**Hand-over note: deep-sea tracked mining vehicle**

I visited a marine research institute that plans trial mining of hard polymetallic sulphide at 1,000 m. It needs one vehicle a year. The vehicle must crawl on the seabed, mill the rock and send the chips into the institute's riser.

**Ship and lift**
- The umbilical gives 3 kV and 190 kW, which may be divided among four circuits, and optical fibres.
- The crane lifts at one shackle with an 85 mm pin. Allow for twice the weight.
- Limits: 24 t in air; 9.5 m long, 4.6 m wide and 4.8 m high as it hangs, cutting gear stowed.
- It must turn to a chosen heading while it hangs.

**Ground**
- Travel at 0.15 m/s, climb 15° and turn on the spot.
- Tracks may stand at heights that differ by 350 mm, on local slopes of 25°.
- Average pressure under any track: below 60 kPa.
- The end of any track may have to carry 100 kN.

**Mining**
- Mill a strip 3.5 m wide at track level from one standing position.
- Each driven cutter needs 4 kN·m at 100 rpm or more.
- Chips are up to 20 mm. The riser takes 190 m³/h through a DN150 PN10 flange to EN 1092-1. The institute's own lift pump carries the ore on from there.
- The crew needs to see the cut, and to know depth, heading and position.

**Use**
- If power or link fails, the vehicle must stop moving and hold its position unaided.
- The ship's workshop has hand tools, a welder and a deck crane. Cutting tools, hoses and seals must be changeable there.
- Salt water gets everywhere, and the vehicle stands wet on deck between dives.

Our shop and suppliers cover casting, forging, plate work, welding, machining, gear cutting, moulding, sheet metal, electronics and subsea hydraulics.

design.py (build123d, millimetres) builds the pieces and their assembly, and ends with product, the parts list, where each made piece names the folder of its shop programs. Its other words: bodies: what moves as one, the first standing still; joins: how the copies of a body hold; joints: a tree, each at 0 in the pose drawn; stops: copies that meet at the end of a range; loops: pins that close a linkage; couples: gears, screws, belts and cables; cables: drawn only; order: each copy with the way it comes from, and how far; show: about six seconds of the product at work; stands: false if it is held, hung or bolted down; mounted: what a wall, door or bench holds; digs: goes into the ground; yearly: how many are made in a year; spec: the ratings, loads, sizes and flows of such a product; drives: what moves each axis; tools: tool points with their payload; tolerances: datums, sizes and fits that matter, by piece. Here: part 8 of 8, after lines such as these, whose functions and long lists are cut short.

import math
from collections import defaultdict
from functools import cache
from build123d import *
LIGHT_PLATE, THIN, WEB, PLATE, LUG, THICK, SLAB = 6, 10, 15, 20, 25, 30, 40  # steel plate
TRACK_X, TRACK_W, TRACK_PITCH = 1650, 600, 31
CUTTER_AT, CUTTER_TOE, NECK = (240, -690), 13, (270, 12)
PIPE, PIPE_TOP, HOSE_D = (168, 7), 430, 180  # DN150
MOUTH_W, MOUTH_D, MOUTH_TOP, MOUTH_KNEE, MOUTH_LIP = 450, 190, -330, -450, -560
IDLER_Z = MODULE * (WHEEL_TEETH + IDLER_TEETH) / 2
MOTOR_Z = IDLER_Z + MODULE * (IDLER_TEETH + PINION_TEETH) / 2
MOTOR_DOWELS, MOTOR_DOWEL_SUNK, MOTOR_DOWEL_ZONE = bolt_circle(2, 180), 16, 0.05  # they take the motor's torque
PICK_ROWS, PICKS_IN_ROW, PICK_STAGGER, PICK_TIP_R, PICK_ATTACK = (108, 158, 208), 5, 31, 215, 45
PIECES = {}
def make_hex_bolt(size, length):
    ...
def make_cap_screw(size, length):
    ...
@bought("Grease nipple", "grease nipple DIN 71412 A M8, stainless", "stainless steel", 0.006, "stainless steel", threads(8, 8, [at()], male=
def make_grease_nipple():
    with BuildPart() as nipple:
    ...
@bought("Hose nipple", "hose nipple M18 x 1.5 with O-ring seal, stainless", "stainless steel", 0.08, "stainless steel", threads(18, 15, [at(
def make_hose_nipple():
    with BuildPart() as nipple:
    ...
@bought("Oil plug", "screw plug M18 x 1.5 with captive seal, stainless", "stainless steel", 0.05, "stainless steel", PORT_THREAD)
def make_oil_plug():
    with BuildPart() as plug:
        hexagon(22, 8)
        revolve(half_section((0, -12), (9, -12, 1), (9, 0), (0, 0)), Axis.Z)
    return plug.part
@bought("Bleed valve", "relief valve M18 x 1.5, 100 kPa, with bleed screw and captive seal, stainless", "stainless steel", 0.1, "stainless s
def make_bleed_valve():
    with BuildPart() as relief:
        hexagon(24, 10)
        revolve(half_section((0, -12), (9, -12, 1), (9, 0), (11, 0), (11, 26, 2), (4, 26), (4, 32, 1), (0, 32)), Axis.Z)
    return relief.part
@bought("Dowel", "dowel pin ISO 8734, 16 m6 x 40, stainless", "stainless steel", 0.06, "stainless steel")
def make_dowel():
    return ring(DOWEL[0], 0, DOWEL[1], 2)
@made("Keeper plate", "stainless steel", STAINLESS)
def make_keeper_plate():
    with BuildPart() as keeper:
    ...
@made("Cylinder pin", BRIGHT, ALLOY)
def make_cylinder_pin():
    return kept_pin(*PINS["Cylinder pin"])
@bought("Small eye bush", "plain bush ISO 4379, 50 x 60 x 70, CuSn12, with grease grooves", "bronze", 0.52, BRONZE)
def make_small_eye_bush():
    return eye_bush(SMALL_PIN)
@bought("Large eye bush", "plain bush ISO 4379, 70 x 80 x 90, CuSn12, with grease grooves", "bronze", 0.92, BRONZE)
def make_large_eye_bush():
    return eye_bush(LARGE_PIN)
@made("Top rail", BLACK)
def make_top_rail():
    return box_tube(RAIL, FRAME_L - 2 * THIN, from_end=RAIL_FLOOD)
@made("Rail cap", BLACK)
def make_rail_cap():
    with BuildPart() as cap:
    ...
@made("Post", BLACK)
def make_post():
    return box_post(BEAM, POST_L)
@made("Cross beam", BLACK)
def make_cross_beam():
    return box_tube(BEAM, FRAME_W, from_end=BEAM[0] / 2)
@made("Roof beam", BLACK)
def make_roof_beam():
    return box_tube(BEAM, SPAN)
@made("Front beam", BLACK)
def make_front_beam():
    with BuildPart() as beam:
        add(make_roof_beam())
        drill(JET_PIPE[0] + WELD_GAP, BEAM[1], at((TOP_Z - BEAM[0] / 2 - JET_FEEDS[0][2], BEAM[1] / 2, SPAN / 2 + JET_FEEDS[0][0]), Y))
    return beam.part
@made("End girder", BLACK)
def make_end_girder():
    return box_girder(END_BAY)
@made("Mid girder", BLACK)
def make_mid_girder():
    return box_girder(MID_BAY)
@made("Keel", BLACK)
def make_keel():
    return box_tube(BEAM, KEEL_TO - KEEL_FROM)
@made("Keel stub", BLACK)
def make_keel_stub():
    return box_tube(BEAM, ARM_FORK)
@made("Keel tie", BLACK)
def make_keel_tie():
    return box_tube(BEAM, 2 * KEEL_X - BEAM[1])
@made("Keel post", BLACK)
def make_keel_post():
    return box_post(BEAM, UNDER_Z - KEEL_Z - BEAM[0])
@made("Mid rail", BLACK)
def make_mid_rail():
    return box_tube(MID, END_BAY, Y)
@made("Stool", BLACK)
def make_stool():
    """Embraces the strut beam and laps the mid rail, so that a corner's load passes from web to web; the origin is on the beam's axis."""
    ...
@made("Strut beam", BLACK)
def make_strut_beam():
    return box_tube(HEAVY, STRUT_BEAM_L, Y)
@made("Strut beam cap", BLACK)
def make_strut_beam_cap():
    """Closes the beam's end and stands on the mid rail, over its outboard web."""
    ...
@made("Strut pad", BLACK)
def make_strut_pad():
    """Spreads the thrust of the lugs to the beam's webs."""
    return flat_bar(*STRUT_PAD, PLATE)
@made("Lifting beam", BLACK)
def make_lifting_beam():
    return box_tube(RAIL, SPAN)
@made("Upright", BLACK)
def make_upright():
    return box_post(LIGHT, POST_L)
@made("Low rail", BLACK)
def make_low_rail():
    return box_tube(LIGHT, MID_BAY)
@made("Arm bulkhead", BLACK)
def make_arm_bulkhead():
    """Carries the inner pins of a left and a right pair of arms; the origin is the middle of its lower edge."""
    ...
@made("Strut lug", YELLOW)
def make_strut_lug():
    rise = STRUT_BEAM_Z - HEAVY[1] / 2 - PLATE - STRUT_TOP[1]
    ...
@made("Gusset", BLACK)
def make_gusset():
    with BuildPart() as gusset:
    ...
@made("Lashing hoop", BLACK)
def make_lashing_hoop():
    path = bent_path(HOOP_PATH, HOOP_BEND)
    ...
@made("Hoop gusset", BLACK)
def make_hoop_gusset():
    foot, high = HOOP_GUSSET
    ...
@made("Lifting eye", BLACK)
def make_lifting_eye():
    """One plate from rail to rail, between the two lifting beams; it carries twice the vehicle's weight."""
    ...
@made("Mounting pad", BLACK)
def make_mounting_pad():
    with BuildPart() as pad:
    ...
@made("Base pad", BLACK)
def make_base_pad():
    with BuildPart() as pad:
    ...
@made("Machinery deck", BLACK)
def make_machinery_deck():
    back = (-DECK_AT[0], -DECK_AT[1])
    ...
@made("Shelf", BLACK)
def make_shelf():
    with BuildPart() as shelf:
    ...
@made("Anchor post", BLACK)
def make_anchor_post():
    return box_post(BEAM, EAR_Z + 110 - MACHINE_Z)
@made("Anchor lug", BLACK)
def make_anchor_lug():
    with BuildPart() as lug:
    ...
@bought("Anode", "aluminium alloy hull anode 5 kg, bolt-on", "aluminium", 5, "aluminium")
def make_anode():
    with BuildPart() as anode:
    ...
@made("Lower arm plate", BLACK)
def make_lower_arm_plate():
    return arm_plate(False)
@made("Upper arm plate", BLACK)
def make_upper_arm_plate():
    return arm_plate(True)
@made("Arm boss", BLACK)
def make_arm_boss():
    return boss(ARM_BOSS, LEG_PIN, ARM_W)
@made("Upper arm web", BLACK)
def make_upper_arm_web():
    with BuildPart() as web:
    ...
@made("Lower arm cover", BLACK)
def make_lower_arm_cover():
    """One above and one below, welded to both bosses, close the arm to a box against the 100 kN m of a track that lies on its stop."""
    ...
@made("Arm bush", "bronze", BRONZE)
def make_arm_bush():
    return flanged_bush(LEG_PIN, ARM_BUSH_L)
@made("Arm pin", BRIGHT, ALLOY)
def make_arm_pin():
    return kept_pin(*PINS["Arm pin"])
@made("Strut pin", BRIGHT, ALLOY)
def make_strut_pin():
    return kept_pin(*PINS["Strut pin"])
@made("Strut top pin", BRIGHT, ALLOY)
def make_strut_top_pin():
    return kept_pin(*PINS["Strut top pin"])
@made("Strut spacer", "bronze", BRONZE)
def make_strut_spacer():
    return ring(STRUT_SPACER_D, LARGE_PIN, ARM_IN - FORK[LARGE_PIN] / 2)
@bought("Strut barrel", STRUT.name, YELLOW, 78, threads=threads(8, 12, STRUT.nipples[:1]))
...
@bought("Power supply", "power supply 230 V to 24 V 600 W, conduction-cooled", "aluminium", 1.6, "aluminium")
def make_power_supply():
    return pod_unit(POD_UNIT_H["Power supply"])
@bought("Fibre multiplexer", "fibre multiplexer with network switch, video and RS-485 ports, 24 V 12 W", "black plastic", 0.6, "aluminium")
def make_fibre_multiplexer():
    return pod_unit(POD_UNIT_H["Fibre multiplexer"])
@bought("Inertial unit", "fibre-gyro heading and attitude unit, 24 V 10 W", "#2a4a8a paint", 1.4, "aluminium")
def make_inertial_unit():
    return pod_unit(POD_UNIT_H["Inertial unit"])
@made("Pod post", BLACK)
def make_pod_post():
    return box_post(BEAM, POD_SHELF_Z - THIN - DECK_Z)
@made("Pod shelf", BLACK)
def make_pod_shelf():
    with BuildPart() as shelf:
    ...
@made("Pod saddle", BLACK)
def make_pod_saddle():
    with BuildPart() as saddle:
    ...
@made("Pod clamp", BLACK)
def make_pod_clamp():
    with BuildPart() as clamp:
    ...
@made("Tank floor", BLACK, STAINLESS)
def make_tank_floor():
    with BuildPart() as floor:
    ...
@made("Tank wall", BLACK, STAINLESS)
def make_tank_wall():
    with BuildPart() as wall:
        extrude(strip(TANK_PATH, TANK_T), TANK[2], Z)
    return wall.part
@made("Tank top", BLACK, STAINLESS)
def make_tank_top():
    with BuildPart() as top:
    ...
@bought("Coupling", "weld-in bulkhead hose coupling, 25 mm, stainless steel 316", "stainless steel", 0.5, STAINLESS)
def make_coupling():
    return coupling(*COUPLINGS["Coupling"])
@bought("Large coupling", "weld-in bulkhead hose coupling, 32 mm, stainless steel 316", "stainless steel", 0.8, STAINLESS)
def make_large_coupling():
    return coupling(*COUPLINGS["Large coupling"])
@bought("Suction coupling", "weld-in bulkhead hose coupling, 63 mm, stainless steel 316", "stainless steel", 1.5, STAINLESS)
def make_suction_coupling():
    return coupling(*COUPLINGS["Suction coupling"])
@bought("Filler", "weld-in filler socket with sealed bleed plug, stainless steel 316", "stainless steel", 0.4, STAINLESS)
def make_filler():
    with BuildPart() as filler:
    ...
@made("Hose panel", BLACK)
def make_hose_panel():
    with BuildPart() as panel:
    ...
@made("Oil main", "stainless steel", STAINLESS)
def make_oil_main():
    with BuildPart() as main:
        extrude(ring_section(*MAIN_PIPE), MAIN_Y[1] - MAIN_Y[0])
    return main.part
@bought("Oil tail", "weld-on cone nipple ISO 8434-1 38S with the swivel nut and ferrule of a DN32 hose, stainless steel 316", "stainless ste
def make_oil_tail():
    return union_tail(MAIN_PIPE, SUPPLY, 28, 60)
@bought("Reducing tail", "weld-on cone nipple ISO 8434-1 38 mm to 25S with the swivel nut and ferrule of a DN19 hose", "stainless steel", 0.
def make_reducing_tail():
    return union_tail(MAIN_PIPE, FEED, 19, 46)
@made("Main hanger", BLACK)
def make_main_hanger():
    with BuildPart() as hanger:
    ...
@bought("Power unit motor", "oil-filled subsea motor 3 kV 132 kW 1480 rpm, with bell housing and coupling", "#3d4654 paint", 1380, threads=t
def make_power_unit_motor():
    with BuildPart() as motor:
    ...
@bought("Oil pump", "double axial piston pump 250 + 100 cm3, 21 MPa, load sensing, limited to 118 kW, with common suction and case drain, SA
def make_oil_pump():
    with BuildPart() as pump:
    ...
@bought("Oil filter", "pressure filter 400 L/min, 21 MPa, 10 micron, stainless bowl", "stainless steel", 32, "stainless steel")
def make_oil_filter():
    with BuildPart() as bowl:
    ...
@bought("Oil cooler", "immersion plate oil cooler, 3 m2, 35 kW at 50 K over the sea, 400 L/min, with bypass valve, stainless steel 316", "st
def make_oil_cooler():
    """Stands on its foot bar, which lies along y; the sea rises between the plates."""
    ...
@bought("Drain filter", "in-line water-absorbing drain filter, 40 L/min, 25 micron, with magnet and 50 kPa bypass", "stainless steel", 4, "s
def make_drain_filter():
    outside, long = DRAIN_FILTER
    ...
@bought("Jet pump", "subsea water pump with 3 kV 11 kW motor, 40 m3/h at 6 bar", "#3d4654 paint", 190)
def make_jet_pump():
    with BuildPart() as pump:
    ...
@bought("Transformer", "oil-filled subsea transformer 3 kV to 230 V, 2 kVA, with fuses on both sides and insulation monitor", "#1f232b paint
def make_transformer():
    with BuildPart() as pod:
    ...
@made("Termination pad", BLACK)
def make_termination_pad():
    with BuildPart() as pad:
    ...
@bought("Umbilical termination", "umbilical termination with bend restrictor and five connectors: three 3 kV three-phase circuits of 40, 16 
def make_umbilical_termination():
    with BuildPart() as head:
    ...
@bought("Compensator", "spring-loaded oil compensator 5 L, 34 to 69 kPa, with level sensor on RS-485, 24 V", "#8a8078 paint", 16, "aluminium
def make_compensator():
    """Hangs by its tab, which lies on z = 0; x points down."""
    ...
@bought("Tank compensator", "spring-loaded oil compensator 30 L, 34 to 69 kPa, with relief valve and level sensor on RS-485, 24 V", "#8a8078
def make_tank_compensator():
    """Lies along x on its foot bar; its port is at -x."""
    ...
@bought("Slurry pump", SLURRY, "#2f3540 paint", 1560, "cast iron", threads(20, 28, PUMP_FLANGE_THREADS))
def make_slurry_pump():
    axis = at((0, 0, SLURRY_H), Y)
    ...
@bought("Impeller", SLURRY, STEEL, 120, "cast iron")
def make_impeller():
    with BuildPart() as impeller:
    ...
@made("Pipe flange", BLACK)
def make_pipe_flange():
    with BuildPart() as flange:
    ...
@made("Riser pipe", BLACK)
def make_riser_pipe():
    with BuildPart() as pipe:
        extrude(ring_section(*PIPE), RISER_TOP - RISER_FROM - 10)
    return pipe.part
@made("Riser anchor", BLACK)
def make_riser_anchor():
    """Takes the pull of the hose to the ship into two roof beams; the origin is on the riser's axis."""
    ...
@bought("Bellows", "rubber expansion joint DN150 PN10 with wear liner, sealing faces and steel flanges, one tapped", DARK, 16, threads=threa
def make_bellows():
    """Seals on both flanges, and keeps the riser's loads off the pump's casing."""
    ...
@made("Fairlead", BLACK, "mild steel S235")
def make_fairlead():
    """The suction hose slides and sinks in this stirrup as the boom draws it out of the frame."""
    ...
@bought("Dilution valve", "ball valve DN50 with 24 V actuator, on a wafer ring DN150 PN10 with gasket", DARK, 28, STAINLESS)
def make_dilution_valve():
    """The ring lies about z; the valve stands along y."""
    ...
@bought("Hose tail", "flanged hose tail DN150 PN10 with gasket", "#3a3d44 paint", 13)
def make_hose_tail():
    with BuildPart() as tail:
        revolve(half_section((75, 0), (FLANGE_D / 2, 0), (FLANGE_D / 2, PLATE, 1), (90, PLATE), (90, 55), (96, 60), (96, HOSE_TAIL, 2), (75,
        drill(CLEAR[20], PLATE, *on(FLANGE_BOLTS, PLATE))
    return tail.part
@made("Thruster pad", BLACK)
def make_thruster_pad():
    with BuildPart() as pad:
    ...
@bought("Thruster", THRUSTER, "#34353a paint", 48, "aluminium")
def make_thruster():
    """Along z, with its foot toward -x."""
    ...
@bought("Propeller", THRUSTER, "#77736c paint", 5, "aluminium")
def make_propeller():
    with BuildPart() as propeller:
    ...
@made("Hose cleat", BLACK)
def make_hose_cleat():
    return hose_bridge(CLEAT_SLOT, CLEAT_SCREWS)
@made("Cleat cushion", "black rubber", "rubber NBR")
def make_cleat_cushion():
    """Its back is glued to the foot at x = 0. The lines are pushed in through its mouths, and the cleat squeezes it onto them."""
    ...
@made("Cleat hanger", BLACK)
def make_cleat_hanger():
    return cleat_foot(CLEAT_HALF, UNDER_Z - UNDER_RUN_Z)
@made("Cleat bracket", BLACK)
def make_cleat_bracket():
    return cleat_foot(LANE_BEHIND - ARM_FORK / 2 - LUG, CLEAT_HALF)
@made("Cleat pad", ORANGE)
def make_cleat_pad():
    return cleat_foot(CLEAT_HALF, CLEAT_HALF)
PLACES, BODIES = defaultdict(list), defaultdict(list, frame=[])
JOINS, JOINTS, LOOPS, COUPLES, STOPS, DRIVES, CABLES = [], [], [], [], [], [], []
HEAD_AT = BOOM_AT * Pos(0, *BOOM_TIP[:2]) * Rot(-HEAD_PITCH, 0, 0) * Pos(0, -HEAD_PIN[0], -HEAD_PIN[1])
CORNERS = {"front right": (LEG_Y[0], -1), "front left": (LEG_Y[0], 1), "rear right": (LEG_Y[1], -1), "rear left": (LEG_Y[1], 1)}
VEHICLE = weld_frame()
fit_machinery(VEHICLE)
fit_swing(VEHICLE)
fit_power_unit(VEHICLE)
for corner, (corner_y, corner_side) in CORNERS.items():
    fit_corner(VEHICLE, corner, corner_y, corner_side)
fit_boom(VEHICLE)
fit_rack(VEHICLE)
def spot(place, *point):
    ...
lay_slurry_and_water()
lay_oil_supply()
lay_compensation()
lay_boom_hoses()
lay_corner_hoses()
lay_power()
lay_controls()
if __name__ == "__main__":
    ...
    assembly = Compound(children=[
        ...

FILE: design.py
        *[place * make_hex_bolt(10, 35) for place in PLACES["Bolt M10x35"]],  # Bolt M10x35
        *[place * make_hex_bolt(12, 25) for place in PLACES["Bolt M12x25"]],  # Bolt M12x25
        *[place * make_hex_bolt(12, 30) for place in PLACES["Bolt M12x30"]],  # Bolt M12x30
        *[place * make_hex_bolt(12, 35) for place in PLACES["Bolt M12x35"]],  # Bolt M12x35
        *[place * make_hex_bolt(12, 40) for place in PLACES["Bolt M12x40"]],  # Bolt M12x40
        *[place * make_hex_bolt(12, 45) for place in PLACES["Bolt M12x45"]],  # Bolt M12x45
        *[place * make_hex_bolt(12, 50) for place in PLACES["Bolt M12x50"]],  # Bolt M12x50
        *[place * make_hex_bolt(16, 40) for place in PLACES["Bolt M16x40"]],  # Bolt M16x40
        *[place * make_hex_bolt(16, 45) for place in PLACES["Bolt M16x45"]],  # Bolt M16x45
        *[place * make_hex_bolt(16, 60) for place in PLACES["Bolt M16x60"]],  # Bolt M16x60
        *[place * make_hex_bolt(20, 45) for place in PLACES["Bolt M20x45"]],  # Bolt M20x45
        *[place * make_hex_bolt(20, 50) for place in PLACES["Bolt M20x50"]],  # Bolt M20x50
        *[place * make_hex_bolt(20, 110) for place in PLACES["Bolt M20x110"]],  # Bolt M20x110
        *[place * make_cap_screw(3, 6) for place in PLACES["Screw M3x6"]],  # Screw M3x6
        *[place * make_cap_screw(4, 6) for place in PLACES["Screw M4x6"]],  # Screw M4x6
        *[place * make_cap_screw(4, 10) for place in PLACES["Screw M4x10"]],  # Screw M4x10
        *[place * make_cap_screw(6, 16) for place in PLACES["Screw M6x16"]],  # Screw M6x16
        *[place * make_cap_screw(8, 20) for place in PLACES["Screw M8x20"]],  # Screw M8x20
        *[place * make_cap_screw(8, 25) for place in PLACES["Screw M8x25"]],  # Screw M8x25
        *[place * make_cap_screw(8, 35) for place in PLACES["Screw M8x35"]],  # Screw M8x35
        *[place * make_cap_screw(8, 60) for place in PLACES["Screw M8x60"]],  # Screw M8x60
        *[place * make_cap_screw(10, 60) for place in PLACES["Screw M10x60"]],  # Screw M10x60
        *[place * make_cap_screw(10, 100) for place in PLACES["Screw M10x100"]],  # Screw M10x100
        *[place * make_cap_screw(12, 30) for place in PLACES["Screw M12x30"]],  # Screw M12x30
        *[place * make_cap_screw(12, 35) for place in PLACES["Screw M12x35"]],  # Screw M12x35
        *[place * make_cap_screw(12, 110) for place in PLACES["Screw M12x110"]],  # Screw M12x110
        *[place * make_cap_screw(20, 50) for place in PLACES["Screw M20x50"]],  # Screw M20x50
    ])


def on_all_corners(joint, value):
    return {f"{corner} {joint}": value for corner in CORNERS}


def running(turns):
    """Cutters and slurry pump, after so many turns of the drums."""
    return {"front cutter": 360 * turns, "rear cutter": 360 * turns, "slurry pump": 720 * turns}


product = {
    "name": "Four-track deep-sea sulphide mining vehicle",
    "yearly": 1,

    "pieces": PIECES,
    "bodies": dict(BODIES),
    "joins": JOINS,
    "joints": JOINTS,
    "stops": STOPS,
    "loops": LOOPS,
    "couples": COUPLES,
    "drives": DRIVES,
    "tools": [{"on": "Grille-1", "at": list((HEAD_AT * Pos(0, 0, CUTTER_AT[1] - PICK_TIP_R)).position), "payload_kg": 0}],
    # 3 kV: four circuits, each with its own contactor and overload relay on the ship, its own cores in the umbilical and its own cable from the termination:
    #   power unit motor (132 kW, 32 A), slurry pump (45 kW, 11 A), jet pump (11 kW, 3 A), and a pair for the controls' transformer (2 kVA, 0.7 A).
    # 230 V, 9 A, fused in the transformer pod: through the mains connector to the power supply in the pod; the cable's earth core ends on the tray's lug.
    # Video: each camera's two Ethernet pairs and the sonar's pair run in their cables to the junction box, and on through the video connectors
    #   to the multiplexer. Its fibres leave by the fibre connector for the termination.
    # 24 V, 25 A: power supply to J1 of the control board, which feeds
    #   J2, relay K1, 10 A: the track box's driver board, 21 coils (4 travel drives, 4 struts, 2 thrusters, unloading valve), one coil a section at a time;
    #   J3, relay K2, 7.5 A: the boom box's driver board, 11 coils (swing, 2 cutters, lift, tilt, unloading valve);
    #   J4, 7.5 A: the junction box, and from its terminals the supplies of lamp (Q3), cameras (Q4), pan and tilt (Q5), dilution valve (Q6), sonar, altimeter, depth gauge, Doppler log,
    #     and on the RS-485 bus the pan and tilt unit's two servo drivers, the cylinders' in-rod sensors, the struts' pressure sensors, the pitch sensors,
    #     the drives' and cutters' speed pickups, and the level sensors of the frame's five and the cutters' two compensators
    #     (an alarm at half full; at a fifth the ship's contactors open); the water probe has its own input;
    #   J5 and J6, 1.1 A each: multiplexer and inertial unit.
    # Oil, 21 MPa: 370 L/min to the boom box and 150 L/min to the track box, together limited to 118 kW; one pump and filter to each valve bank,
    #   a load-sense line from each bank to its pump, two hoses from each section to its cylinder or motor, the cooler in the boom box's return,
    #   and drains to the tank from the pumps, the travel drives, the thrusters and, through a filter, the cutter motors.
    #   The travel drives' spring brakes are lifted by their own working pressure; the cylinders hold on counterbalance valves.
    #   The travel drives' pressure hoses wear burst-protection sleeves of 2 mm fabric, except in their cleats.
    #   Five compensators keep the tank, the boxes, the electric motors and the transformer 34 to 69 kPa over the sea;
    #   each cutter gear case, travel gearbox, roller and idler has its own. The boxes are bled at the top, where a valve also relieves them at 100 kPa.
    # The stop button is at the ship's console: it opens the three motors' contactors, and leaves controls, lamp and cameras on.
    #   With the link lost, K1 and K2 drop and all valves centre.
    "cables": CABLES,
    "order": VEHICLE.steps,
    "show": [
        {"move": {**on_all_corners("pitch", TRACK_PITCH), "right thruster": 1080, "left thruster": -1080}, "seconds": 1},
        {"move": {**on_all_corners("lift", 30), **on_all_corners("drive", 180), "camera tilt": -35}, "seconds": 1.2},
        {"move": {"boom lift": -32, "head tilt": -28, "boom swing": -20, "camera pan": -20, **running(1)}, "seconds": 1.3},
        {"move": {"boom swing": 20, "camera pan": 20, **running(3)}, "seconds": 1.5, "steady": True},
        {"move": {"boom lift": 0, "head tilt": 0, "boom swing": 0, "camera pan": 0, "camera tilt": 0, **running(4)}, "seconds": 1},
    ],
    "digs": [copy for name in ("front cutter", "rear cutter") for copy in BODIES[name] if copy.startswith("Pick-")],
    "stands": False,
    "mounted": ["Lifting eye-1"],
    "tolerances": {
        "together": [["Base pad", "Base plate"], ["Neck flange", "Cutter flange"]],
        "Motor plate": {"datums": [[0, IDLER_Z / 2, THICK], [0, MOTOR_Z, THICK / 2], [0, 0, THICK / 2]],
                        "features": [{"at": [x, MOTOR_Z + y, THICK - MOTOR_DOWEL_SUNK / 2], "size": "H7", "position": MOTOR_DOWEL_ZONE} for x, y in MOTOR_DOWELS]},
    },
    "spec": {
        "grams": 21_000_000, "volts": 3000, "watts": 190_000, "ip": 68,
        "loads": [{"on": "Track chain-1", "newtons": 100_000, "way": [0, 0, 1]}, {"joint": "front cutter", "newton_metres": 4000}],
        "flows": [{"of": "water", "bar": 1, "in": list(spot(HEAD_AT, 0, 0, MOUTH_LIP + 40)), "out": list(spot(HEAD_AT, 0, 0, PIPE_TOP - 20)), "bore": 150}],
    },
}
